Subject: Reusable lancing pen for clinics

Hello,

We supply small clinics and home users who take a drop of blood from a fingertip several times a day. We want a reusable lancing pen that takes a fresh disposable lancet for each prick. We expect to sell 100,000 a year and need a works cost of no more than 8 euros each.

It must take the universal twist-off lancet: 6.0 to 6.35 mm across its four ribs, body 20.7 mm long, 3.2 mm of bare needle, 0.3 g. Fingers should push it in, twist off its cover and pull it out again, with a pull of 2 to 8 N.

The nurse's other hand holds the patient's finger, so the hand on the pen must make it ready, fire it and make it ready again. Thumb effort should stay under 25 N, and a full 80 N shove must do no harm. If the thumb lets up halfway, nothing may happen.

Each shot must prick once only. The needle should meet the skin at 1.5 m/s or more, and afterwards lie at least 2 mm behind the skin face, even if the thumb stays down. Depth must be adjustable from 1 to 2 mm, and the setting must survive a lancet change. The user needs to see the spot while the pen rests on it.

The pen lives in a tunic pocket, so it needs a clip. Please keep it within 150 mm long, 12 mm across apart from the clip, and 40 g. It is wiped with alcohol after each patient and should last 3,000 shots. It should pass for a good pen, with a silver-coloured body and gold-coloured fittings.

Regards,
Purchasing, clinic supplies

## Design

**What one shot has to do**

The hard part is the order of events. One hand arms the pen, the needle goes out fast and comes back at once, and all this happens while the thumb may still be pushing. Two loads matter. The firing spring's load sits on whatever catch holds it, and 80 N of thumb force arrives at the end of the stroke. The catch should never feel the 80 N.

**Arming without a second hand**

A pen that is cocked by pulling its tail and fired by a side trigger is well known, but the pull takes the other hand. A side trigger would also need a slot in the body. I choose a single press on a plunger at the rear. The plunger squeezes the drive spring against a caught driver and releases the catch near the end of its 7.5 mm stroke. A return spring resets everything when the thumb lifts. If the thumb stops early, the springs simply relax.

**Getting the needle out of the skin**

The obvious layout fixes the lancet holder to the driver. With the thumb still down and the needle 8 mm forward, the drive spring would still be squeezed 1.5 mm. At 1.77 N/mm that is 2.7 N, against 1.4 N from a rebound spring, so the needle would stay in the skin.

I therefore split them. The driver pushes the holder for 2.5 mm and stops on buffers. The holder flies the other 5.5 mm by its own speed, meets its front stop, and the rebound spring pulls it back onto the driver. The drive spring holds the driver on its buffers, so only a bounce of the returning holder could prick again.

**Spring and speed**

The drive spring is 0.55 mm stainless wire, 3.7 mm across, with 14.5 active coils. It is squeezed 2 mm at rest and about 3.8 mm more at release: 5.8 × 1.77 = 10.3 N. Over 2.5 mm the mean force is 8.1 N, which gives 20 mJ. About 2 mJ goes into the rebound spring. The driver (2.4 g) and loaded holder (3.3 g) share 18 mJ, so they reach √(2 × 0.018 / 0.0057) = 2.5 m/s.

**A catch that only feels the spring**

The latch is one acetal moulding with two arms, 12 mm long to their hooks. The driver's square ledge, 4 mm across, lands on the hooks, which bite 0.4 mm over a width of 2.2 mm each. That makes 10.3 / 1.76 = 6 MPa.

A release sleeve in the plunger carries a cone that runs under the arms' tails and lifts them 0.9 mm, or about 0.8 mm at the hooks. The sleeve then seats on a cone in the latch. The 80 N goes through that seat and the latch's side walls, past the arms. The seat is cut by the arms' opening to about 3.8 mm², so it sees 21 MPa. Acetal yields at about 65 MPa and moist PA6 at about 40 MPa, so both carry it.

Separate leaf springs in a machined housing would do the same work with more pieces to make and fit. At this volume a mould at, say, 20,000 euros adds 0.20 euros a pen in the first year, so the cost aim settles it. The sleeve is PA6, so that it slides on acetal rather than on its own kind.

**A thin body and pressed-in ends**

The arms need a 9.2 mm bore to swing in. A turned brass body with a 1 mm wall would weigh 21.5 g and bring the pen to about 50 g. Drawn stainless tube, 10 × 0.4 mm and 79 mm long, weighs 7.5 g. It needs brushing but no plating, which also serves the cost.

A 0.4 mm wall can't carry a thread, since a 0.5 mm pitch is about 0.3 mm deep. Two turned brass fittings with knurled seats are pressed in instead: a connector at the front and a bush at the rear. The knurls take up the tube's tolerance.

**Setting the depth at the skin**

Moving the holder's front stop would need an adjuster inside the body. Moving the skin face is simpler. The tip screws on an M9 × 0.5 thread, and each turn outward takes 0.5 mm off the depth. Fully home it gives 2.5 mm; three turns out it gives 1.0 mm.

A knurled ring on the same thread locks the tip. An O-ring, squeezed from 1.0 to 0.8 mm under the ring's plain band, brakes the ring while the tip is off. It is EPDM, which stands alcohol. Two scoops milled in the tip's sides open the view of the skin.

**Holding any universal lancet**

The holder is a four-jaw collet with a 5.6 mm bead, smaller than the smallest lancet. Plastic jaws would creep if a lancet were left in, so it is turned from phosphor bronze, slit and nickel plated. Its 3.15 mm stem slides in a 3.2 mm guide, 12 mm long. A flat on the stem keeps the holder from turning when the cover is twisted off.

**Covering the tip in the pocket**

A drop can throw the free holder forward, so a closed cap covers the tip. It rests on the tip's nose and leaves 5 mm in front of the skin face, where the needle comes 2.5 mm at most. A bead in its mouth, 0.05 mm tight on the tip, holds it with an estimated 10 N. It comes off before the nurse takes the patient's finger. In turned brass it would weigh 9.6 g and bring the pen to about 44 g, so it is moulded in black acetal, at 1.6 g.

**How the pieces are made**

- Tip, ring, connector, collar and plunger are turned from brass C360 and gold plated. The ring and collar start as knurled rod, and the connector's guide is broached.
- Bush and driver are turned brass, left unplated because they are hidden.
- Latch and sleeve are moulded, which asks for draft on the cores and a window under each hook. The cap is moulded too, and its low bead is stripped off the core.
- The clip is pressed from 0.5 mm steel strip, hardened after forming and gold plated. A headed brass bead is soldered in as its foot.
- Springs are coiled from stainless wire. E-clips, O-ring and lancets are bought.

**Putting it together**

1. Press the bush into the barrel's rear.
2. Put the holder through the connector, add the rebound spring and its E-clip, and press on the latch. Press this group into the barrel's front.
3. Slide the drive spring and sleeve onto the driver's stem, snap on the small E-clip and add the return spring. Drop this group in from the rear and set the plunger on it.
4. Solder the bead into the clip, lay the clip's eye on the bush and screw the collar home.
5. Fit the O-ring, ring, lancet, tip and cap.

**Check against the brief**

- Cost, 8 euros at 100,000 a year: not costed; that takes quotes for the turned, plated and moulded pieces. Stock tube without plating, the one-piece latch and bought E-clips serve it; the cap adds a moulding.
- Size: met. With the cap it is 136 mm long, 137.5 mm at the 1 mm setting, and 11.8 mm across. That leaves 12.5 mm of length for the longer jaws.
- Mass: met as drawn, about 36 g of the 40 g with the cap. The longer jaws may add 4 g, which leaves nothing to spare, so the brass pieces must lose some weight.
- Lancet pull, 2 to 8 N: missed in part. I estimate 3 to 6 N with the ribs between the slits, but up to 11 N for a thick lancet whose ribs lie on them. Before release the jaws must become longer, and so softer, and their bead smaller, so that a thick lancet adds less to the grip and doesn't bend them for good; this may cost some hold against twisting. Their length and bead have still to be worked out together, for a thick lancet whose ribs lie on the slits. The pull is then to be measured with the thinnest and the thickest lancet.
- Twisting off the cover: to be tested. Only friction keeps the lancet from turning in the jaws, about 3 N × 3 mm = 9 N·mm for the thinnest. If it turns, the holder needs a stop for the ribs.
- Depth, 1 to 2 mm: the travel gives it with the 20.7 mm lancet; the depth in skin is to be tested. One 2 mm shorter or longer doesn't get the whole range.
- Setting kept through a lancet change: to be tested. The ring has only 3.6 turns of thread.
- Speed at the skin: to be tested. Without friction it is 2.1 m/s at the deepest setting and 1.8 m/s at 1 mm. The longer jaws make the holder heavier, so both speeds have to be worked out again.
- Needle behind the skin face with the thumb down: met, 3 mm at the deepest setting.
- One prick: to be tested. 8 N holds the driver on its buffers, but the holder comes back with about 1.15 N × 5.5 mm = 6 mJ from its spring, plus what it keeps of the 4 mJ at the front stop. A bounce with 3 mJ would bring the needle to the skin face again. If that happens, a damping pad must go between holder and driver; the model has none.
- One hand, and no shot from an unfinished press: met. The hooks hold until about 6.3 mm of stroke.
- Thumb effort: to be tested. The springs make 13.6 N at release; with the cone's push I estimate 17.5 N, or 19 N if one hook lets go late.
- 80 N shove: the seat holds at 21 MPa; the connector's press seat is to be tested by pushing it out.
- 3,000 shots: to be tested, above all the wear of the hooks.
- Cap staying on in a drop: to be tested, nose first and tail first, and again after weeks on the pen, since acetal loses grip under load. The loosest caps must be among those dropped, because moulding can vary by most of the 0.05 mm that holds them.
- View of the spot: met. Over the hole's edge, 1 mm high and 1.3 mm from the middle, it is seen from 38° above the skin, and the scoops are open to about 55°. Colours: met but for the cap, which is black; the pocket hides it, and it is off in use, but the buyer has still to be asked whether black will do. Pocket clip: to be tested, since only the collar's clamping keeps it from turning round the pen. Alcohol wiping: materials chosen for it, plating to be tested.

Three weak spots remain. With all play taken up, the last hook clears by only about 0.2 mm; the moulding tolerances have to be added up against that, and the sleeve made to lift further if they exceed it. About 4 mJ is left at the front stop in air, so skin that resists more than 4 / 2.5 = 1.6 N stops the needle short; if tests find such skin, the drive spring must be stronger. And the holder isn't locked at rest: bringing the needle to the skin face takes 5 mJ, which a nose-down drop of about 0.15 m can supply. To keep the action simple I leave the holder free and rely on the cap, so no pen may be sold until drops have shown that the cap stays on and clear of the needle. The lancet should still come out before the pen goes into a pocket. The model doesn't have the longer jaws yet: it still shows the shorter ones with the larger bead.

design.py (build123d, millimetres) builds the pieces and their assembly, and ends with product, the parts list, where each made piece names the folder of its shop programs. Its other words: bodies: what moves as one, the first standing still; joins: how the copies of a body hold; joints: a tree, each at 0 in the pose drawn; after: joints that move first; holds_by: the pair that keeps a setting, or hand, or load; flexible: thin and springy; stops: copies that meet at the end of a range; followers: pushed along until they touch; springs: their two ends; order: each copy with the way it comes from, and how far; show: about six seconds of the product at work; stands: false if it is held, hung or bolted down; comes_out: pulls right out; limbs: a latch, tab or flap that bends as part of its piece; yearly: how many are made in a year; spec: the ratings, loads, sizes and flows of such a product.

FILE: design.py
"""One-press lancing pen. Turned and moulded pieces lie along their own x axis from their front end; springs, E-clips and the O-ring stand on z."""
import math
from collections import namedtuple

from build123d import *


Spring = namedtuple("Spring", "wire outer coils free fitted")
EClip = namedtuple("EClip", "groove outside thickness")

# Outside
LENGTH, BODY_D, BARREL_L, EDGE = 130, 10, 79, 0.2
TIP_L, NOSE_D, NOSE_T, NOSE_R, HOLE_D = 31, 8.6, 1, 0.4, 2.6
CONE_L, CONE_D, BLEND_L = 26.8, 9.8, 0.6
NOSE_W, WINDOW_R, WINDOW_X = 4.6, 6, 1.7
RING_D, RING_L, RING_GROOVE_W, RING_GROOVE_D, BAND_L = 10.5, 3, 0.5, 10.1, 1.5  # the band is one piece with the ring
KNURLS, RING_KNURL_H, COLLAR_KNURL_H = 36, 0.2, 0.12
RIM_L, PLUNGER_D, PLUNGER_R = 2, 5.9, 1.2
CAP_D, CAP_WAIST_D, CAP_NOSE_D, CAP_NOSE_R = 11.8, 10.8, 8, 1
CAP_FLOOR, CAP_ROOM, CAP_POCKET_D = 1, 5, 6  # the needle comes 2.5 out of the tip at most
CAP_GAP, CAP_TIGHT, CAP_BEAD_L = 0.5, 0.05, 1  # clear of the ring; the bead grips the tip

# Clip: x from the eye's rear face; the side as (x, half width), the rest as (x, height over the axis)
CLIP_T, CLIP_L, CLIP_R, CLIP_TIP_R, CLIP_LEAN = 0.5, 44.5, 1, 1.1, 12
CLIP_ROOT_W, CLIP_ROOT_L, CLIP_NECK_W = 6.6, 4.5, 6
CLIP_SIDE = [(-6.5, 3), (-10, 2), (-14, 1.4), (-19, 1.8), (-24, 2.6), (-28.5, 2.8), (-33, 2.6), (-38, 2)]
CLIP_BACK = [(0, 8.7), (-18, 9), (-CLIP_L, 7.2)]
CLIP_HEM = [(-CLIP_T, 7.4), (-6.5, 7.5), (-14, 7.7), (-24, 7.4), (-31.5, 6.7)]
CLIP_BEAD_X, CLIP_BEAD_D = -43.3, 2.4
CLIP_PEG_D, CLIP_PEG_L, CLIP_PRELOAD = 1.2, 0.5, 0.4  # the bead lies on the barrel; the leaf is drawn free, lower by its preload
CLIP_BEAD_Z = (BODY_D + CLIP_BEAD_D) / 2
CLIP_STEP = [(-32.5, 6.2), (-41, CLIP_BEAD_Z - CLIP_PRELOAD), (-CLIP_L - EDGE, CLIP_BEAD_Z - CLIP_PRELOAD)]

# Threads and seats
PITCH, FRONT_M, REAR_M, RELIEF_W, RELIEF_H = 0.5, 9, 8, 1.3, 0.35  # M9 x 0.5 and M8 x 0.5
TIP_BORE_D, TIP_BORE_X, TIP_THREAD_L, ENGAGED = 7.8, 14, 6, 5
RING_THREAD_L, RING_BORE, GLAND_D = 1.8, 9.3, 7.7
O_RING_BORE, O_RING_CORD = 7.5, 1  # greased, a little stretched and squeezed by a fifth, it brakes the ring
BARREL_BORE, LIP_H, SEAT_L, BUSH_L = 9.2, 0.2, 7, 6  # a lip on connector and bush seats in each of the barrel's chamfers
SPIGOT_D, PLUG_TIGHT, SKIRT_TIGHT, SEAT_KNURL_H = 7.3, 0.02, 0.05, 0.15  # all three press seats are knurled; drawn plain
COLLAR_SHANK_L, COLLAR_LAND, COLLAR_BORE, EYE_D = 6.5, 0.8, 6, 8.1  # the land centres the clip's eye
PLAY, LEAD, DRAFT = 0.2, 0.5, 0.01

# Universal twist lancet, 28 gauge, with its cover off
LANCET_D, LANCET_L, LANCET_CORE_D, RIB_T, BOSS_L, NEEDLE_D, NEEDLE_L = 6, 20.7, 3, 1, 1.2, 0.36, 3.2

# Action
STROKE, DRIVER_TRAVEL, HOLDER_TRAVEL, DEEPEST = 7.5, 5, 8, 2.5  # three turns of the tip bring the puncture down to 1
SOCKET_D, SOCKET_L, SOCKET_FLOOR, MOUTH_D, MOUTH_BORE, SLIT_W = 7.1, 13.5, 1, 6.9, 6.5, 0.4
SOCKET_BORE, BEAD_D, BEAD_L, BEAD_RAMP = 6.4, 5.6, 0.5, 1.2
GUIDE_D, GUIDE_L, GUIDE_FLAT, GUIDE_PLAY, GUIDE_MOUTH_D = 3.2, 12, 1.25, 0.05, 3.8
RECESS_D, POCKET_D, ANVIL_L, STRIKE_GAP = 7.4, 4.8, 1.5, 2.5
DRIVER_D, STRIKER_D, STRIKER_LEAD, STRIKER_PROUD, STEM_D, STEM_END = 4, 2.5, 0.6, 1, 2.4, 1.2
LATCH_D, WEB_T, CHANNEL, BUFFER_H, LATCH_REAR_BORE, LATCH_RIM_L = 8.9, 2, 4.2, 3.4, 6.2, 2
ARM_L, ARM_W, ARM_ROOT_T, ARM_T, TAIL_L, TAIL_T, RAMP_L, RAMP_H = 12, 2.2, 1.6, 1.2, 3, 1.2, 1.6, 0.8
HOOK_H, HOOK_BITE, HOOK_L, HOOK_LAND, HOOK_GAP, STOP_GAP, WINDOW_W = 0.9, 0.4, 2.2, 0.5, 2.5, 0.5, 2.3
SLEEVE_D, SLEEVE_BORE, SLEEVE_NOSE_D, SLEEVE_CONE_L, SLEEVE_WEB = 6, 4.3, 5, 0.5, 1.5  # its mouth centres the driver between the hooks
ACTION_D, FLANGE_T, SLEEVE_SPIGOT_L = 7.3, 1.2, 2.8  # flange, cup and return spring pass through the bush's thread
CUP_L, CUP_BORE, CUP_DEPTH, PLUNGER_BORE, PLUNGER_END = 4, 6, 3, 5, 1
HOLDER_CLIP, DRIVER_CLIP, HOLDER_GROOVE_W, STEM_GROOVE_W = EClip(2.3, 6, 0.6), EClip(1.5, 4, 0.4), 0.65, 0.5  # DIN 6799
DRIVE_SPRING = Spring(0.55, 3.7, 14.5, 22, 20)  # 10 N at release, for 2.5 m/s
RETURN_SPRING = Spring(0.5, ACTION_D, 8, 27, 18)  # 2 N at rest
REBOUND_SPRING = Spring(0.3, 4.4, 12, 22, 14)  # 0.7 N at rest, 1.3 N in the skin

# Places along the pen, from the skin face
AXIS_Z = CAP_D / 2
CONNECTOR_X = TIP_L - ENGAGED
O_RING_X = TIP_L + RING_THREAD_L + RELIEF_W / 2
BARREL_X = TIP_L + RING_L + BAND_L
BUSH_X = BARREL_X + BARREL_L - BUSH_L
EYE_X = BARREL_X + BARREL_L + CLIP_T
COLLAR_X = EYE_X - COLLAR_SHANK_L
PLUNGER_X = COLLAR_X - CUP_L
LANCET_X = HOLDER_TRAVEL - DEEPEST + NEEDLE_L
GUIDE_X = LANCET_X + LANCET_L + SOCKET_FLOOR
HOLDER_X = GUIDE_X - SOCKET_L
HOLDER_CLIP_X = GUIDE_X + GUIDE_L + REBOUND_SPRING.fitted
CONNECTOR_END = HOLDER_CLIP_X - HOLDER_TRAVEL
HOLDER_END = HOLDER_CLIP_X + HOLDER_CLIP.thickness + ANVIL_L
DRIVER_X = HOLDER_END + STRIKE_GAP
LATCH_X = BARREL_X + SEAT_L
WEB_X = DRIVER_X + STRIKER_PROUD
HOOK_X = WEB_X + WEB_T + ARM_L
STOP_X = HOOK_X + STOP_GAP
FLANGE_X = PLUNGER_X - FLANGE_T
LATCH_END = FLANGE_X - RETURN_SPRING.fitted
SLEEVE_X = STOP_X + STROKE
SLEEVE_END = PLUNGER_X + SLEEVE_SPIGOT_L
DRIVE_SPRING_X = SLEEVE_END - SLEEVE_WEB - DRIVE_SPRING.fitted

# The same places from each piece's own front end
GUIDE_AT, SEAT_AT, SPIGOT_AT, CONNECTOR_L = (x - CONNECTOR_X for x in (GUIDE_X, BARREL_X, LATCH_X, CONNECTOR_END))
LEDGE_AT, STEM_AT, GROOVE_AT = (x - DRIVER_X for x in (HOOK_X + HOOK_GAP, DRIVE_SPRING_X, SLEEVE_END))
SKIRT_SEAT_L, WEB_AT, HOOK_AT, STOP_AT, LATCH_L = (x - LATCH_X for x in (CONNECTOR_END, WEB_X, HOOK_X, STOP_X, LATCH_END))
HOLDER_GROOVE_AT, HOLDER_L = HOLDER_CLIP_X - HOLDER_X, HOLDER_END - HOLDER_X
ROOT_AT, BUFFER_AT = WEB_AT + WEB_T, HOOK_AT + HOOK_GAP - DRIVER_TRAVEL
FRONT_THREAD_L, REAR_THREAD_L = ENGAGED + RING_THREAD_L, COLLAR_SHANK_L - COLLAR_LAND - RELIEF_W
DRIVER_L, FLANGE_AT, SLEEVE_L = GROOVE_AT + DRIVER_CLIP.thickness + STEM_END, FLANGE_X - SLEEVE_X, SLEEVE_END - SLEEVE_X
RING_END, COLLAR_L, PLUNGER_L = RING_L + BAND_L, COLLAR_SHANK_L + RIM_L, LENGTH - PLUNGER_X
CAP_REST = CAP_FLOOR + CAP_ROOM
CAP_L = CAP_REST + TIP_L - CAP_GAP
PLUG_D, LIP_D, SKIRT_BORE = BARREL_BORE + PLUG_TIGHT, BARREL_BORE + 2 * LIP_H, SPIGOT_D - SKIRT_TIGHT
HOLDER_STEM_D, HOLDER_FLAT = GUIDE_D - GUIDE_PLAY, GUIDE_FLAT - GUIDE_PLAY / 2
CONE_RUN, BEAD_END = SLEEVE_CONE_L / (SLEEVE_D - SLEEVE_NOSE_D), 2 * BEAD_RAMP + BEAD_L
ALONG = (Align.MIN, Align.CENTER, Align.CENTER)

# Outlines of the round pieces, as (x, diameter)
TIP_OUTSIDE = [(0, NOSE_D), (CONE_L, CONE_D), (CONE_L + BLEND_L, BODY_D), (TIP_L, BODY_D)]
TIP_INSIDE = [(0, HOLE_D), (NOSE_T, HOLE_D), (NOSE_T, TIP_BORE_D), (TIP_BORE_X, FRONT_M - PITCH),
              (TIP_L - TIP_THREAD_L, FRONT_M - PITCH), (TIP_L - TIP_THREAD_L, FRONT_M), (TIP_L, FRONT_M)]
CAP_OUTSIDE = [(0, CAP_NOSE_D), (CAP_REST, CAP_WAIST_D), (CAP_L, CAP_D)]
CAP_INSIDE = [(CAP_FLOOR, CAP_POCKET_D), (CAP_REST, CAP_POCKET_D), (CAP_REST, NOSE_D + 2 * PLAY), (CAP_REST + CONE_L, BODY_D + CAP_TIGHT),
              (CAP_L - CAP_BEAD_L - 2 * EDGE, BODY_D + CAP_TIGHT), (CAP_L - CAP_BEAD_L - EDGE, BODY_D - CAP_TIGHT),
              (CAP_L - EDGE, BODY_D - CAP_TIGHT), (CAP_L, BODY_D - CAP_TIGHT + 2 * EDGE)]
RING_OUTSIDE = [(0, RING_D - 2 * EDGE), (EDGE, RING_D), (RING_L - EDGE, RING_D), (RING_L, BODY_D), (RING_END, BODY_D)]
RING_INSIDE = [(0, FRONT_M), (RING_THREAD_L, FRONT_M), (RING_THREAD_L, RING_BORE), (RING_END - EDGE, RING_BORE), (RING_END, RING_BORE + EDGE)]
BARREL_MOUTH = [(0, LIP_D), (LIP_H, BARREL_BORE)]
CONNECTOR_REAR = [(SEAT_AT, LIP_D), (SEAT_AT + LIP_H, PLUG_D), (SPIGOT_AT - LEAD, PLUG_D), (SPIGOT_AT, PLUG_D - 2 * EDGE),
                  (SPIGOT_AT, SPIGOT_D), (CONNECTOR_L - LEAD, SPIGOT_D), (CONNECTOR_L, SPIGOT_D - 2 * EDGE)]
BUSH_OUTSIDE = [(0, PLUG_D - 2 * EDGE), (LEAD, PLUG_D), (BUSH_L - LIP_H, PLUG_D), (BUSH_L, LIP_D)]
BUSH_INSIDE = [(0, REAR_M), (BUSH_L - LEAD, REAR_M), (BUSH_L - LEAD, EYE_D), (BUSH_L, EYE_D)]
COLLAR_RIM = [(COLLAR_SHANK_L, BODY_D - 2 * EDGE), (COLLAR_SHANK_L + EDGE, BODY_D), (COLLAR_L - EDGE, BODY_D), (COLLAR_L, BODY_D - 2 * EDGE)]
SOCKET_OUTSIDE = [(0, MOUTH_D), (BEAD_END, SOCKET_D), (SOCKET_L - EDGE, SOCKET_D), (SOCKET_L, SOCKET_D - 2 * EDGE)]
SOCKET_INSIDE = [(0, MOUTH_BORE), (BEAD_RAMP, BEAD_D), (BEAD_RAMP + BEAD_L, BEAD_D), (BEAD_END, SOCKET_BORE), (SOCKET_L - SOCKET_FLOOR, SOCKET_BORE)]
STRIKER_POINT = [(0, STRIKER_D - 2 * STRIKER_LEAD), (STRIKER_LEAD, STRIKER_D)]
LATCH_FRONT_INSIDE = [(0, SKIRT_BORE), (SKIRT_SEAT_L, SKIRT_BORE), (WEB_AT, SKIRT_BORE - 2 * DRAFT * (WEB_AT - SKIRT_SEAT_L)),
                      (WEB_AT, STRIKER_D + PLAY + 2 * DRAFT * (BUFFER_AT - WEB_AT)), (BUFFER_AT, STRIKER_D + PLAY)]
LATCH_REAR_INSIDE = [(STOP_AT - 2 * EDGE, CHANNEL - 2 * EDGE), (STOP_AT, CHANNEL + 2 * EDGE),  # leads the driver's ledge into the channel
                     (STOP_AT, SLEEVE_NOSE_D), (STOP_AT + CONE_RUN * (LATCH_REAR_BORE - SLEEVE_NOSE_D), LATCH_REAR_BORE),  # the release sleeve's stop
                     (LATCH_L, LATCH_REAR_BORE + 2 * DRAFT * (LATCH_L - STOP_AT))]
SLEEVE_OUTSIDE = [(0, SLEEVE_NOSE_D), (SLEEVE_CONE_L, SLEEVE_D), (FLANGE_AT, SLEEVE_D), (FLANGE_AT, ACTION_D),
                  (FLANGE_AT + FLANGE_T, ACTION_D), (FLANGE_AT + FLANGE_T, CUP_BORE - PLAY), (SLEEVE_L, CUP_BORE - PLAY)]
SLEEVE_INSIDE = [(0, SLEEVE_BORE), (SLEEVE_L - SLEEVE_WEB, SLEEVE_BORE - 2 * DRAFT * (SLEEVE_L - SLEEVE_WEB)),
                 (SLEEVE_L - SLEEVE_WEB, STEM_D + PLAY), (SLEEVE_L, STEM_D + PLAY)]


def threaded_end(d, length, relief_d):
    """The outline of a thread with its chamfer, and the groove that it runs out in."""
    return [(0, d - 2 * RELIEF_H), (RELIEF_H, d), (length, d), (length, relief_d), (length + RELIEF_W, relief_d), (length + RELIEF_W, d)]


def half_section(*rows, mode=Mode.ADD):
    """The area between the axis and an outline, to be revolved."""
    return Polygon((rows[0][0], 0), *[(x, d / 2) for x, d in rows], (rows[-1][0], 0), align=None, mode=mode)


def knurled(d, depth):
    """The corners of a straight-knurled section."""
    tooth = [(d / 2 - depth, -0.35), (d / 2, -0.24), (d / 2, 0.24), (d / 2 - depth, 0.35)]  # radius, share of the pitch
    return [(r * math.cos(2 * math.pi * (k + share) / KNURLS), r * math.sin(2 * math.pi * (k + share) / KNURLS)) for k in range(KNURLS) for r, share in tooth]


def make_tip():
    with BuildPart() as tip:
        with BuildSketch() as section:
            half_section(*TIP_OUTSIDE)
            fillet(section.vertices().group_by(Axis.X)[0].sort_by(Axis.Y)[-1], NOSE_R)
        revolve(axis=Axis.X)
        with BuildSketch():
            half_section(*TIP_INSIDE)
        revolve(axis=Axis.X, mode=Mode.SUBTRACT)
        with BuildSketch():  # two scoops open the windows
            with Locations([(WINDOW_X - WINDOW_R, side * (NOSE_W / 2 + WINDOW_R)) for side in (1, -1)]):
                SlotCenterToCenter(2 * WINDOW_R, 2 * WINDOW_R)
        extrude(amount=BODY_D, both=True, mode=Mode.SUBTRACT)
    return tip.part


def make_cap():
    """Closes the tip in the pocket. It rests on the tip's nose, and clears the needle even at the end of its travel."""
    with BuildPart() as cap:
        with BuildSketch() as section:
            half_section(*CAP_OUTSIDE)
            fillet(section.vertices().group_by(Axis.X)[0].sort_by(Axis.Y)[-1], CAP_NOSE_R)
        revolve(axis=Axis.X)
        with BuildSketch():
            half_section(*CAP_INSIDE)
        revolve(axis=Axis.X, mode=Mode.SUBTRACT)
    return cap.part


def make_depth_ring():
    """Threaded under its knurl; the plain bore behind the thread rides on the O-ring, which keeps the setting while the tip is off."""
    with BuildPart() as ring:
        with BuildSketch():
            half_section(*RING_OUTSIDE)
            half_section(*RING_INSIDE, mode=Mode.SUBTRACT)
            with Locations((RING_L / 2, RING_D / 2)):
                Rectangle(RING_GROOVE_W, RING_D - RING_GROOVE_D, mode=Mode.SUBTRACT)
        revolve(axis=Axis.X)
        with BuildSketch(Plane.YZ):
            Polygon(*knurled(RING_D, RING_KNURL_H), align=None)
        extrude(amount=RING_END, mode=Mode.INTERSECT)
    return ring.part


def flatted(d, flat):
    """A round section with one flat, at that distance from its centre."""
    with BuildSketch() as section:
        Circle(d / 2)
        split(bisect_by=Plane.XZ.offset(-flat))
    return section.sketch


def make_connector():
    with BuildPart() as connector:
        with BuildSketch():  # the thread runs out in the O-ring's groove
            half_section(*threaded_end(FRONT_M, FRONT_THREAD_L, GLAND_D), (SEAT_AT, FRONT_M), *CONNECTOR_REAR)
        revolve(axis=Axis.X)
        with BuildSketch():  # the recess clears the socket; its floor is the holder's rear stop
            half_section((0, RECESS_D), (GUIDE_AT, RECESS_D), (GUIDE_AT, GUIDE_MOUTH_D), (GUIDE_AT + 1, GUIDE_MOUTH_D - 2))
        revolve(axis=Axis.X, mode=Mode.SUBTRACT)
        with BuildSketch(Plane.YZ.offset(GUIDE_AT + GUIDE_L)):  # pocket for the rebound spring
            Circle(POCKET_D / 2)
        extrude(amount=CONNECTOR_L, mode=Mode.SUBTRACT)
        with BuildSketch(Plane.YZ):  # guide; its flat keeps the holder from turning while the lancet's cover is twisted off
            add(flatted(GUIDE_D, GUIDE_FLAT))
        extrude(amount=CONNECTOR_L, mode=Mode.SUBTRACT)
    return connector.part


def make_barrel():
    with BuildPart() as barrel:
        with BuildSketch():
            half_section((0, BODY_D), (BARREL_L, BODY_D))
            half_section(*BARREL_MOUTH, *[(BARREL_L - x, d) for x, d in BARREL_MOUTH[::-1]], mode=Mode.SUBTRACT)
        revolve(axis=Axis.X)
    return barrel.part


def make_bush():
    """Gives the thin barrel a thread for the collar, and the clip's eye a face to be clamped on."""
    with BuildPart() as bush:
        with BuildSketch():
            half_section(*BUSH_OUTSIDE)
            half_section(*BUSH_INSIDE, mode=Mode.SUBTRACT)
        revolve(axis=Axis.X)
    return bush.part


def make_collar():
    with BuildPart() as collar:
        with BuildSketch():
            half_section(*threaded_end(REAR_M, REAR_THREAD_L, REAR_M - 2 * RELIEF_H), (COLLAR_SHANK_L, REAR_M), *COLLAR_RIM)
            Rectangle(COLLAR_L, COLLAR_BORE / 2, align=Align.MIN, mode=Mode.SUBTRACT)
        revolve(axis=Axis.X)
        with BuildSketch(Plane.YZ):
            Polygon(*knurled(BODY_D, COLLAR_KNURL_H), align=None)
        extrude(amount=COLLAR_L, mode=Mode.INTERSECT)
    return collar.part


def make_plunger():
    with BuildPart() as plunger:
        with BuildSketch() as section:
            half_section((0, ACTION_D), (CUP_L, ACTION_D), (CUP_L, PLUNGER_D), (PLUNGER_L, PLUNGER_D))
            fillet(section.vertices().group_by(Axis.X)[-1].sort_by(Axis.Y)[-1], PLUNGER_R)
        revolve(axis=Axis.X)
        with BuildSketch():  # seat for the release sleeve, and room for the driver's stem
            half_section((0, CUP_BORE), (CUP_DEPTH, CUP_BORE), (CUP_DEPTH, PLUNGER_BORE), (PLUNGER_L - PLUNGER_END, PLUNGER_BORE))
        revolve(axis=Axis.X, mode=Mode.SUBTRACT)
    return plunger.part


def make_driver():
    """Striker, body and stem. The body's square ledge lands on the hooks, and after the shot on the buffers."""
    with BuildPart() as driver:
        with BuildSketch():
            half_section(*STRIKER_POINT, (LEDGE_AT, STRIKER_D), (LEDGE_AT, DRIVER_D), (STEM_AT, DRIVER_D), (STEM_AT, STEM_D), (DRIVER_L, STEM_D))
            with Locations((GROOVE_AT, DRIVER_CLIP.groove / 2)):
                Rectangle(STEM_GROOVE_W, STEM_D, align=Align.MIN, mode=Mode.SUBTRACT)
        revolve(axis=Axis.X)
    return driver.part

def make_holder():
    """A collet: four jaws press their bead on the lancet's ribs. The slits part the floor too, so that it springs with them."""
    with BuildPart() as holder:
        with BuildSketch():
            half_section(*SOCKET_OUTSIDE)
            half_section(*SOCKET_INSIDE, mode=Mode.SUBTRACT)
        revolve(axis=Axis.X)
        with BuildSketch(Plane.YZ):
            for angle in (0, 90):
                Rectangle(BODY_D, SLIT_W, rotation=angle)
        extrude(amount=SOCKET_L, mode=Mode.SUBTRACT)
        with BuildSketch(Plane.YZ.offset(SOCKET_L)):  # stem
            add(flatted(HOLDER_STEM_D, HOLDER_FLAT))
        extrude(amount=HOLDER_L - SOCKET_L)
        with BuildSketch():
            with Locations((HOLDER_GROOVE_AT, HOLDER_CLIP.groove / 2)):
                Rectangle(HOLDER_GROOVE_W, GUIDE_D, align=Align.MIN)
        revolve(axis=Axis.X, mode=Mode.SUBTRACT)
    return holder.part


def hook_window(end):
    """The way through the latch's web and under its arms, by which the mould reaches the hooks' ramps."""
    with BuildPart() as window:
        for x in (WEB_AT, end):
            with BuildSketch(Plane.YZ.offset(x)):
                Rectangle(*(size + 2 * DRAFT * (HOOK_AT - HOOK_L - x) for size in (WINDOW_W, CHANNEL)))
        loft()
    return window.part

def make_latch():
    tail, under = HOOK_AT + TAIL_L, CHANNEL / 2
    with BuildPart() as latch:
        with BuildSketch(Plane.YZ):
            Circle(LATCH_D / 2)
        extrude(amount=LATCH_L)
        with BuildSketch():  # the opening in which the arms swing
            with Locations((ROOT_AT, 0)):
                Rectangle(LATCH_L - LATCH_RIM_L - ROOT_AT, CHANNEL, align=(Align.MIN, Align.CENTER))
        extrude(amount=LATCH_D / 2, both=True, taper=-1, mode=Mode.SUBTRACT)
        with Locations((WEB_AT, 0, 0)):  # buffers that stop the driver
            Box(BUFFER_AT - WEB_AT, CHANNEL + 1, BUFFER_H, align=ALONG)
        with BuildSketch():
            half_section(*LATCH_FRONT_INSIDE)
            half_section(*LATCH_REAR_INSIDE)
        revolve(axis=Axis.X, mode=Mode.SUBTRACT)
        with BuildSketch(Plane.XZ):  # arms, each with a hook and a tail that the release sleeve lifts
            Polygon((WEB_AT, under), (HOOK_AT - HOOK_L, under), (HOOK_AT - HOOK_LAND, under - HOOK_H), (HOOK_AT, under - HOOK_H),
                    (HOOK_AT, under), (tail - RAMP_L, under), (tail, under + RAMP_H), (tail, under + TAIL_T),
                    (HOOK_AT, under + ARM_T), (WEB_AT, under + ARM_ROOT_T), align=None)
            mirror(about=Plane.XZ)
        extrude(amount=ARM_W / 2, both=True)
        with BuildSketch(Plane.YZ.offset(HOOK_AT)):  # the hooks' edges follow the ledge's curve, and bear over their whole width
            with Locations((0, HOOK_BITE)):
                Circle(DRIVER_D / 2)
            with Locations((0, -HOOK_BITE)):
                Circle(DRIVER_D / 2, mode=Mode.INTERSECT)
        extrude(amount=-HOOK_L, mode=Mode.SUBTRACT)
        add(hook_window(HOOK_AT - HOOK_L), mode=Mode.SUBTRACT)
    return latch.part


def make_release_sleeve():
    """Its cone lifts the latch's tails. The return spring bears on its flange, and so keeps it in the plunger's cup."""
    with BuildPart() as sleeve:
        with BuildSketch():
            half_section(*SLEEVE_OUTSIDE)
            half_section(*SLEEVE_INSIDE, mode=Mode.SUBTRACT)
        revolve(axis=Axis.X)
    return sleeve.part


def leaf_form(inset, foot):
    """The solid that the clip's leaf is a skin of, from height foot up; inset by the strip for its inside."""
    lean, r, half = math.radians(CLIP_LEAN), CLIP_TIP_R - inset, CLIP_ROOT_W / 2 - inset
    nose = (CLIP_TIP_R - CLIP_L - r * math.sin(lean), r * math.cos(lean))
    back = Edge.make_three_point_arc(*CLIP_BACK)
    with BuildPart() as form:
        with BuildSketch(Plane.XY.offset(foot)) as plan:
            with BuildLine():
                Polyline((-inset, 0), (-inset, half), (-CLIP_ROOT_L, half))
                Spline((-CLIP_ROOT_L, half), *[(x, y - inset) for x, y in CLIP_SIDE], nose, tangents=[(-1, 0), (-math.cos(lean), -math.sin(lean))])
                RadiusArc(nose, (inset - CLIP_L, 0), -r)
                mirror(about=Plane.XZ)
            make_face()
            fillet(plan.vertices().group_by(Axis.X)[-1].filter_by(lambda v: abs(v.Y) > r), r)
        extrude(amount=2 * BODY_D)
        with BuildSketch(Plane.XZ):
            with Locations(back.arc_center):
                Circle(back.radius - inset)
        extrude(amount=CLIP_ROOT_W, both=True, mode=Mode.INTERSECT)
        fillet(form.faces().sort_by(Axis.Z)[-1].edges(), CLIP_R - inset)
    return form.part


def make_clip():
    with BuildPart() as clip:
        add(leaf_form(0, 0))
        add(leaf_form(CLIP_T, -1), mode=Mode.SUBTRACT)
        with BuildSketch(Plane.XZ):  # lower edge of the turned-down sides
            with BuildLine():
                Spline(*CLIP_HEM)
                Polyline(CLIP_HEM[-1], *CLIP_STEP, (CLIP_STEP[-1][0], 0), (-CLIP_T, 0), CLIP_HEM[0])
            make_face()
        extrude(amount=CLIP_ROOT_W, both=True, mode=Mode.SUBTRACT)
        with BuildSketch(Plane.YZ):  # neck
            with Locations([(side * CLIP_NECK_W, CLIP_HEM[0][1]) for side in (1, -1)]):
                Rectangle(CLIP_NECK_W, BODY_D, align=(Align.CENTER, Align.MAX))
        extrude(amount=-CLIP_T, mode=Mode.SUBTRACT)
        with BuildSketch(Plane.YZ):  # eye
            Circle(BODY_D / 2)
        extrude(amount=-CLIP_T)
        with BuildSketch(Plane.YZ):
            Circle(EYE_D / 2)
        extrude(amount=-CLIP_T, mode=Mode.SUBTRACT)
    return clip.part


def make_clip_bead():
    """The clip's smooth foot. Its peg is soldered into the leaf's tip, whose sides the press can't curl shut"""
    with BuildPart() as bead:
        Sphere(CLIP_BEAD_D / 2)
        split(bisect_by=Plane.XY, keep=Keep.BOTTOM)
        Cylinder(CLIP_PEG_D / 2, CLIP_PEG_L, align=(Align.CENTER, Align.CENTER, Align.MIN))
    return bead.part


def coil_spring(size):
    with BuildPart() as coil:
        with BuildSketch():
            Circle(size.outer / 2)
            Circle(size.outer / 2 - size.wire, mode=Mode.SUBTRACT)
        extrude(amount=size.fitted)
    return coil.part


def make_drive_spring():
    return coil_spring(DRIVE_SPRING)


def make_return_spring():
    return coil_spring(RETURN_SPRING)


def make_rebound_spring():
    return coil_spring(REBOUND_SPRING)


def make_e_clip(groove, outside, thickness):
    with BuildPart() as clip:
        with BuildSketch():
            Circle(outside / 2)
            Circle(groove / 2, mode=Mode.SUBTRACT)
            Rectangle(outside, 0.9 * groove, align=(Align.MIN, Align.CENTER), mode=Mode.SUBTRACT)
        extrude(amount=thickness)
    return clip.part


def make_o_ring():
    with BuildPart() as ring:
        Torus((O_RING_BORE + O_RING_CORD) / 2, O_RING_CORD / 2)
    return ring.part


def make_lancet():
    with BuildPart() as lancet:
        with BuildSketch(Plane.YZ.offset(BOSS_L)):
            for angle in (45, -45):
                Rectangle(LANCET_D, RIB_T, rotation=angle)
            Circle(LANCET_D / 2, mode=Mode.INTERSECT)
        extrude(amount=LANCET_L - BOSS_L)
        chamfer(lancet.edges().filter_by(GeomType.CIRCLE).group_by(Axis.X)[-1], 2 * EDGE)
        with BuildSketch():
            half_section((0, RIB_T), (BOSS_L, LANCET_CORE_D), (LANCET_L, LANCET_CORE_D))
        revolve(axis=Axis.X)
    return lancet.part


def make_needle():
    with BuildPart() as needle:
        with BuildSketch():
            Polygon((0, 0), (NEEDLE_L, 0), (NEEDLE_L, NEEDLE_D / 2), (3 * NEEDLE_D, NEEDLE_D / 2), align=None)
        revolve(axis=Axis.X)
    return needle.part


def on_axis(x, z=0):
    return [x, 0, AXIS_Z + z]


def thread(male, d, start, end):
    return {"male": male, "d": d, "pitch": PITCH, "from": [start, 0, 0], "to": [end, 0, 0]}


if __name__ == "__main__":
    LAID = Rot(0, 90, 0)
    assembly = Compound(children=[
        Pos(on_axis(BARREL_X)) * make_barrel(),  # Barrel-1
        Pos(on_axis(0)) * make_tip(),  # Tip-1
        Pos(on_axis(-CAP_REST)) * make_cap(),  # Cap-1
        Pos(on_axis(TIP_L)) * make_depth_ring(),  # Depth ring-1
        Pos(on_axis(CONNECTOR_X)) * make_connector(),  # Connector-1
        Pos(on_axis(EYE_X)) * make_clip(),  # Clip-1
        Pos(on_axis(EYE_X + CLIP_BEAD_X, CLIP_BEAD_Z)) * make_clip_bead(),  # Clip bead-1
        Pos(on_axis(BUSH_X)) * make_bush(),  # Bush-1
        Pos(on_axis(COLLAR_X)) * make_collar(),  # Collar-1
        Pos(on_axis(PLUNGER_X)) * make_plunger(),  # Plunger-1
        Pos(on_axis(SLEEVE_X)) * make_release_sleeve(),  # Release sleeve-1
        Pos(on_axis(DRIVER_X)) * make_driver(),  # Driver-1
        Pos(on_axis(LATCH_X)) * make_latch(),  # Latch-1
        Pos(on_axis(HOLDER_X)) * make_holder(),  # Holder-1
        Pos(on_axis(DRIVE_SPRING_X)) * LAID * make_drive_spring(),  # Drive spring-1
        Pos(on_axis(LATCH_END)) * LAID * make_return_spring(),  # Return spring-1
        Pos(on_axis(GUIDE_X + GUIDE_L)) * LAID * make_rebound_spring(),  # Rebound spring-1
        Pos(on_axis(HOLDER_CLIP_X)) * LAID * make_e_clip(*HOLDER_CLIP),  # Holder E-clip-1
        Pos(on_axis(SLEEVE_END)) * LAID * make_e_clip(*DRIVER_CLIP),  # Driver E-clip-1
        Pos(on_axis(O_RING_X)) * LAID * make_o_ring(),  # O-ring-1
        Pos(on_axis(LANCET_X)) * make_lancet(),  # Lancet-1
        Pos(on_axis(LANCET_X - NEEDLE_L)) * make_needle(),  # Needle-1
    ])

FORWARD, BACK, UP = [-1, 0, 0], [1, 0, 0], [0, 0, 1]
GOLD, SATIN_GOLD, BRASS, SPRING_WIRE = "gold", "satin gold", "brass C360", "stainless steel 304"
LANCET = "universal twist lancet 28G"
ARMS = {"upper arm": 1, "lower arm": -1}
PUSHED = DRIVER_TRAVEL - STRIKE_GAP  # the driver pushes the holder so far; it flies the rest by its own speed
ONE_TURN, ARM_SWING = 360, 4.5
ARM_ROOT, ARM_ROOM = ROOT_AT + LEAD, (CHANNEL / 2 - HOOK_H - EDGE, LATCH_D / 2)

product = {
    "name": "One-press lancing pen",
    "yearly": 100000,
    "pieces": {
        "Barrel": {"folder": "barrel", "material": "stainless steel 304", "finish": "brushed stainless steel"},
        "Tip": {"folder": "tip", "material": BRASS, "finish": SATIN_GOLD, "threads": [thread(False, FRONT_M, TIP_L, TIP_L - TIP_THREAD_L)]},
        "Cap": {"folder": "cap", "material": "acetal (POM)", "finish": "black plastic"},
        "Depth ring": {"folder": "depth_ring", "material": BRASS, "finish": GOLD, "threads": [thread(False, FRONT_M, 0, RING_THREAD_L)]},
        "Connector": {"folder": "connector", "material": BRASS, "finish": GOLD, "threads": [thread(True, FRONT_M, 0, FRONT_THREAD_L)]},
        "Clip": {"folder": "clip", "material": "steel C45", "finish": GOLD, "flexible": True},
        "Clip bead": {"folder": "clip_bead", "material": "brass C260", "finish": GOLD},
        "Bush": {"folder": "bush", "material": BRASS, "finish": "brass", "threads": [thread(False, REAR_M, 0, BUSH_L - LEAD)]},
        "Collar": {"folder": "collar", "material": BRASS, "finish": GOLD, "threads": [thread(True, REAR_M, 0, REAR_THREAD_L)]},
        "Plunger": {"folder": "plunger", "material": BRASS, "finish": GOLD},
        "Release sleeve": {"folder": "release_sleeve", "material": "PA6", "finish": "black plastic"},
        "Driver": {"folder": "driver", "material": BRASS, "finish": "brass"},
        "Latch": {"folder": "latch", "material": "acetal (POM)", "finish": "white plastic"},
        "Holder": {"folder": "holder", "material": "phosphor bronze", "finish": "nickel", "flexible": True},  # only its four thin jaws spring
        "Drive spring": {"folder": "drive_spring", "material": SPRING_WIRE, "finish": "stainless steel"},
        "Return spring": {"folder": "return_spring", "material": SPRING_WIRE, "finish": "stainless steel"},
        "Rebound spring": {"folder": "rebound_spring", "material": SPRING_WIRE, "finish": "stainless steel"},
        "Holder E-clip": {"bought": f"DIN6799 {HOLDER_CLIP.groove}"},
        "Driver E-clip": {"bought": f"DIN6799 {DRIVER_CLIP.groove}"},
        "O-ring": {"bought": f"ORING {O_RING_BORE}x{O_RING_CORD}", "material": "rubber EPDM"},
        "Lancet": {"bought": LANCET, "material": "LDPE", "finish": "light blue plastic", "grams": 0.3},
        "Needle": {"bought": LANCET, "material": "stainless steel 304", "finish": "stainless steel"},
    },
    "bodies": {
        "frame": ["Barrel-1"],
        "plunger": ["Plunger-1", "Release sleeve-1"],
        "driver": ["Driver-1", "Driver E-clip-1"],
        "holder": ["Holder-1", "Holder E-clip-1", "Lancet-1", "Needle-1"],
        "tip": ["Tip-1", "Cap-1"],
        "ring": ["Depth ring-1"],
    },
    "joins": [
        ["Connector-1", "Barrel-1", "press"], ["Bush-1", "Barrel-1", "press"], ["Latch-1", "Connector-1", "press"],
        ["Holder E-clip-1", "Holder-1", "snap"], ["Driver E-clip-1", "Driver-1", "snap"], ["Clip bead-1", "Clip-1", "solder"],
        ["Lancet-1", "Holder-1", "clamp"],  # by the jaws' own spring; the fingers pull it out after each use
        ["Cap-1", "Tip-1", "press"],  # by its bead; the fingers pull it off before use
    ],
    "joints": [
        {"name": "press", "type": "slide", "on": "frame", "moves": "plunger", "at": on_axis(EYE_X), "axis": FORWARD, "range": [0, STROKE]},
        {"name": "shot", "type": "slide", "on": "frame", "moves": "driver", "at": on_axis(HOOK_X), "axis": FORWARD, "range": [0, DRIVER_TRAVEL],
         "after": {"press": STROKE, "prick": PUSHED}},
        {"name": "prick", "type": "slide", "on": "frame", "moves": "holder", "at": on_axis(GUIDE_X), "axis": FORWARD, "range": [0, HOLDER_TRAVEL]},
        {"name": "depth", "type": "screw", "on": "frame", "moves": "tip", "at": on_axis(TIP_L), "axis": FORWARD, "pitch": PITCH,
         "range": [0, ENGAGED / PITCH * ONE_TURN], "comes_out": True, "holds_by": ["Depth ring-1", "Tip-1"]},
        {"name": "lock", "type": "screw", "on": "frame", "moves": "ring", "at": on_axis(TIP_L), "axis": FORWARD, "pitch": PITCH,
         "range": [0, SEAT_AT / PITCH * ONE_TURN], "comes_out": True, "after": {"depth": ENGAGED / PITCH * ONE_TURN},
         "holds_by": ["O-ring-1", "Depth ring-1"]},
    ],
    "limbs": [{"name": name, "of": "Latch-1", "at": on_axis(LATCH_X + ARM_ROOT, side * (CHANNEL + ARM_T) / 2), "axis": [0, -side, 0], "range": [0, ARM_SWING],
               "box": [[ARM_ROOT, -(ARM_W + WINDOW_W) / 4, min(side * z for z in ARM_ROOM)],
                       [HOOK_AT + TAIL_L + EDGE, (ARM_W + WINDOW_W) / 4, max(side * z for z in ARM_ROOM)]]}
              for name, side in ARMS.items()],
    "followers": [{"joint": name, "between": [name, "Release sleeve-1", "Driver-1"], "toward": -1} for name in ARMS],
    "stops": [
        {"joint": "press", "at": 0, "between": ["Plunger-1", "Collar-1"]},
        {"joint": "press", "at": STROKE, "between": ["Release sleeve-1", "Latch-1"]},
        {"joint": "shot", "at": DRIVER_TRAVEL, "between": ["Driver-1", "Latch-1"]},
        {"joint": "prick", "at": 0, "between": ["Holder-1", "Connector-1"]},
        {"joint": "prick", "at": HOLDER_TRAVEL, "between": ["Holder E-clip-1", "Connector-1"]},
        {"joint": "depth", "at": 0, "between": ["Tip-1", "Depth ring-1"]},
        {"joint": "lock", "at": 0, "between": ["Depth ring-1", "Connector-1"]},
    ],
    "springs": [
        {"copy": "Drive spring-1", "from": ["driver", on_axis(DRIVE_SPRING_X)], "to": ["plunger", on_axis(SLEEVE_END - SLEEVE_WEB)]},
        {"copy": "Return spring-1", "from": ["frame", on_axis(LATCH_END)], "to": ["plunger", on_axis(FLANGE_X)]},
        {"copy": "Rebound spring-1", "from": ["frame", on_axis(GUIDE_X + GUIDE_L)], "to": ["holder", on_axis(HOLDER_CLIP_X)]},
    ],
    "order": [
        {"put": ["Barrel-1"]},
        {"put": ["Bush-1"], "from": BACK, "travel": 8},
        {"group": "front", "steps": [
            {"put": ["Connector-1"]},
            {"put": ["Holder-1"], "from": FORWARD, "travel": 35},
            {"put": ["Rebound spring-1"], "from": BACK, "travel": 25},
            {"put": ["Holder E-clip-1"], "from": UP, "travel": 8},
            {"put": ["Latch-1"], "from": BACK, "travel": 20}]},
        {"put": ["@front"], "from": FORWARD, "travel": 52},
        {"group": "action", "steps": [
            {"put": ["Driver-1"]},
            {"put": ["Drive spring-1"], "from": BACK, "travel": 30},
            {"put": ["Release sleeve-1"], "from": BACK, "travel": 32},
            {"put": ["Driver E-clip-1"], "from": UP, "travel": 8},
            {"put": ["Return spring-1"], "from": FORWARD, "travel": 45}]},
        {"put": ["@action"], "from": BACK, "travel": 60},
        {"put": ["Plunger-1"], "from": BACK, "travel": 12},
        {"group": "clip", "steps": [{"put": ["Clip-1"]}, {"put": ["Clip bead-1"], "from": [0, 0, -1], "travel": 3}]},
        {"put": ["@clip"], "from": BACK, "travel": 62},
        {"put": ["Collar-1"], "from": BACK, "travel": 23},
        {"put": ["O-ring-1"], "from": FORWARD, "travel": 20},
        {"put": ["Depth ring-1"], "from": FORWARD, "travel": 20},
        {"put": ["Lancet-1", "Needle-1"], "from": FORWARD, "travel": 14},
        {"put": ["Tip-1"], "from": FORWARD, "travel": 26},
        {"put": ["Cap-1"], "from": FORWARD, "travel": 34},
    ],
    "show": [
        {"move": {"depth": ONE_TURN}, "seconds": 0.7},
        {"move": {"lock": ONE_TURN}, "seconds": 0.7},
        {"move": {"press": HOOK_GAP, "shot": HOOK_GAP}, "seconds": 0.6},
        {"move": {"press": STROKE}, "seconds": 0.9},
        {"move": {"shot": DRIVER_TRAVEL, "prick": PUSHED}, "seconds": 0.2},
        {"move": {"prick": HOLDER_TRAVEL}, "seconds": 0.5},
        {"move": {"prick": PUSHED}, "seconds": 0.6},
        {"move": {"press": DRIVER_TRAVEL}, "seconds": 0.3},
        {"move": {"press": STRIKE_GAP, "shot": STRIKE_GAP, "prick": 0}, "seconds": 0.4},
        {"move": {"press": 0, "shot": 0}, "seconds": 0.4},
        {"move": {"depth": 0, "lock": 0}, "seconds": 0.7},
    ],
    "stands": False,
    "spec": {"size": [LENGTH + CAP_REST, CAP_D, None], "grams": 35.5, "loads": [{"joint": "press", "newtons": 80}]},
}
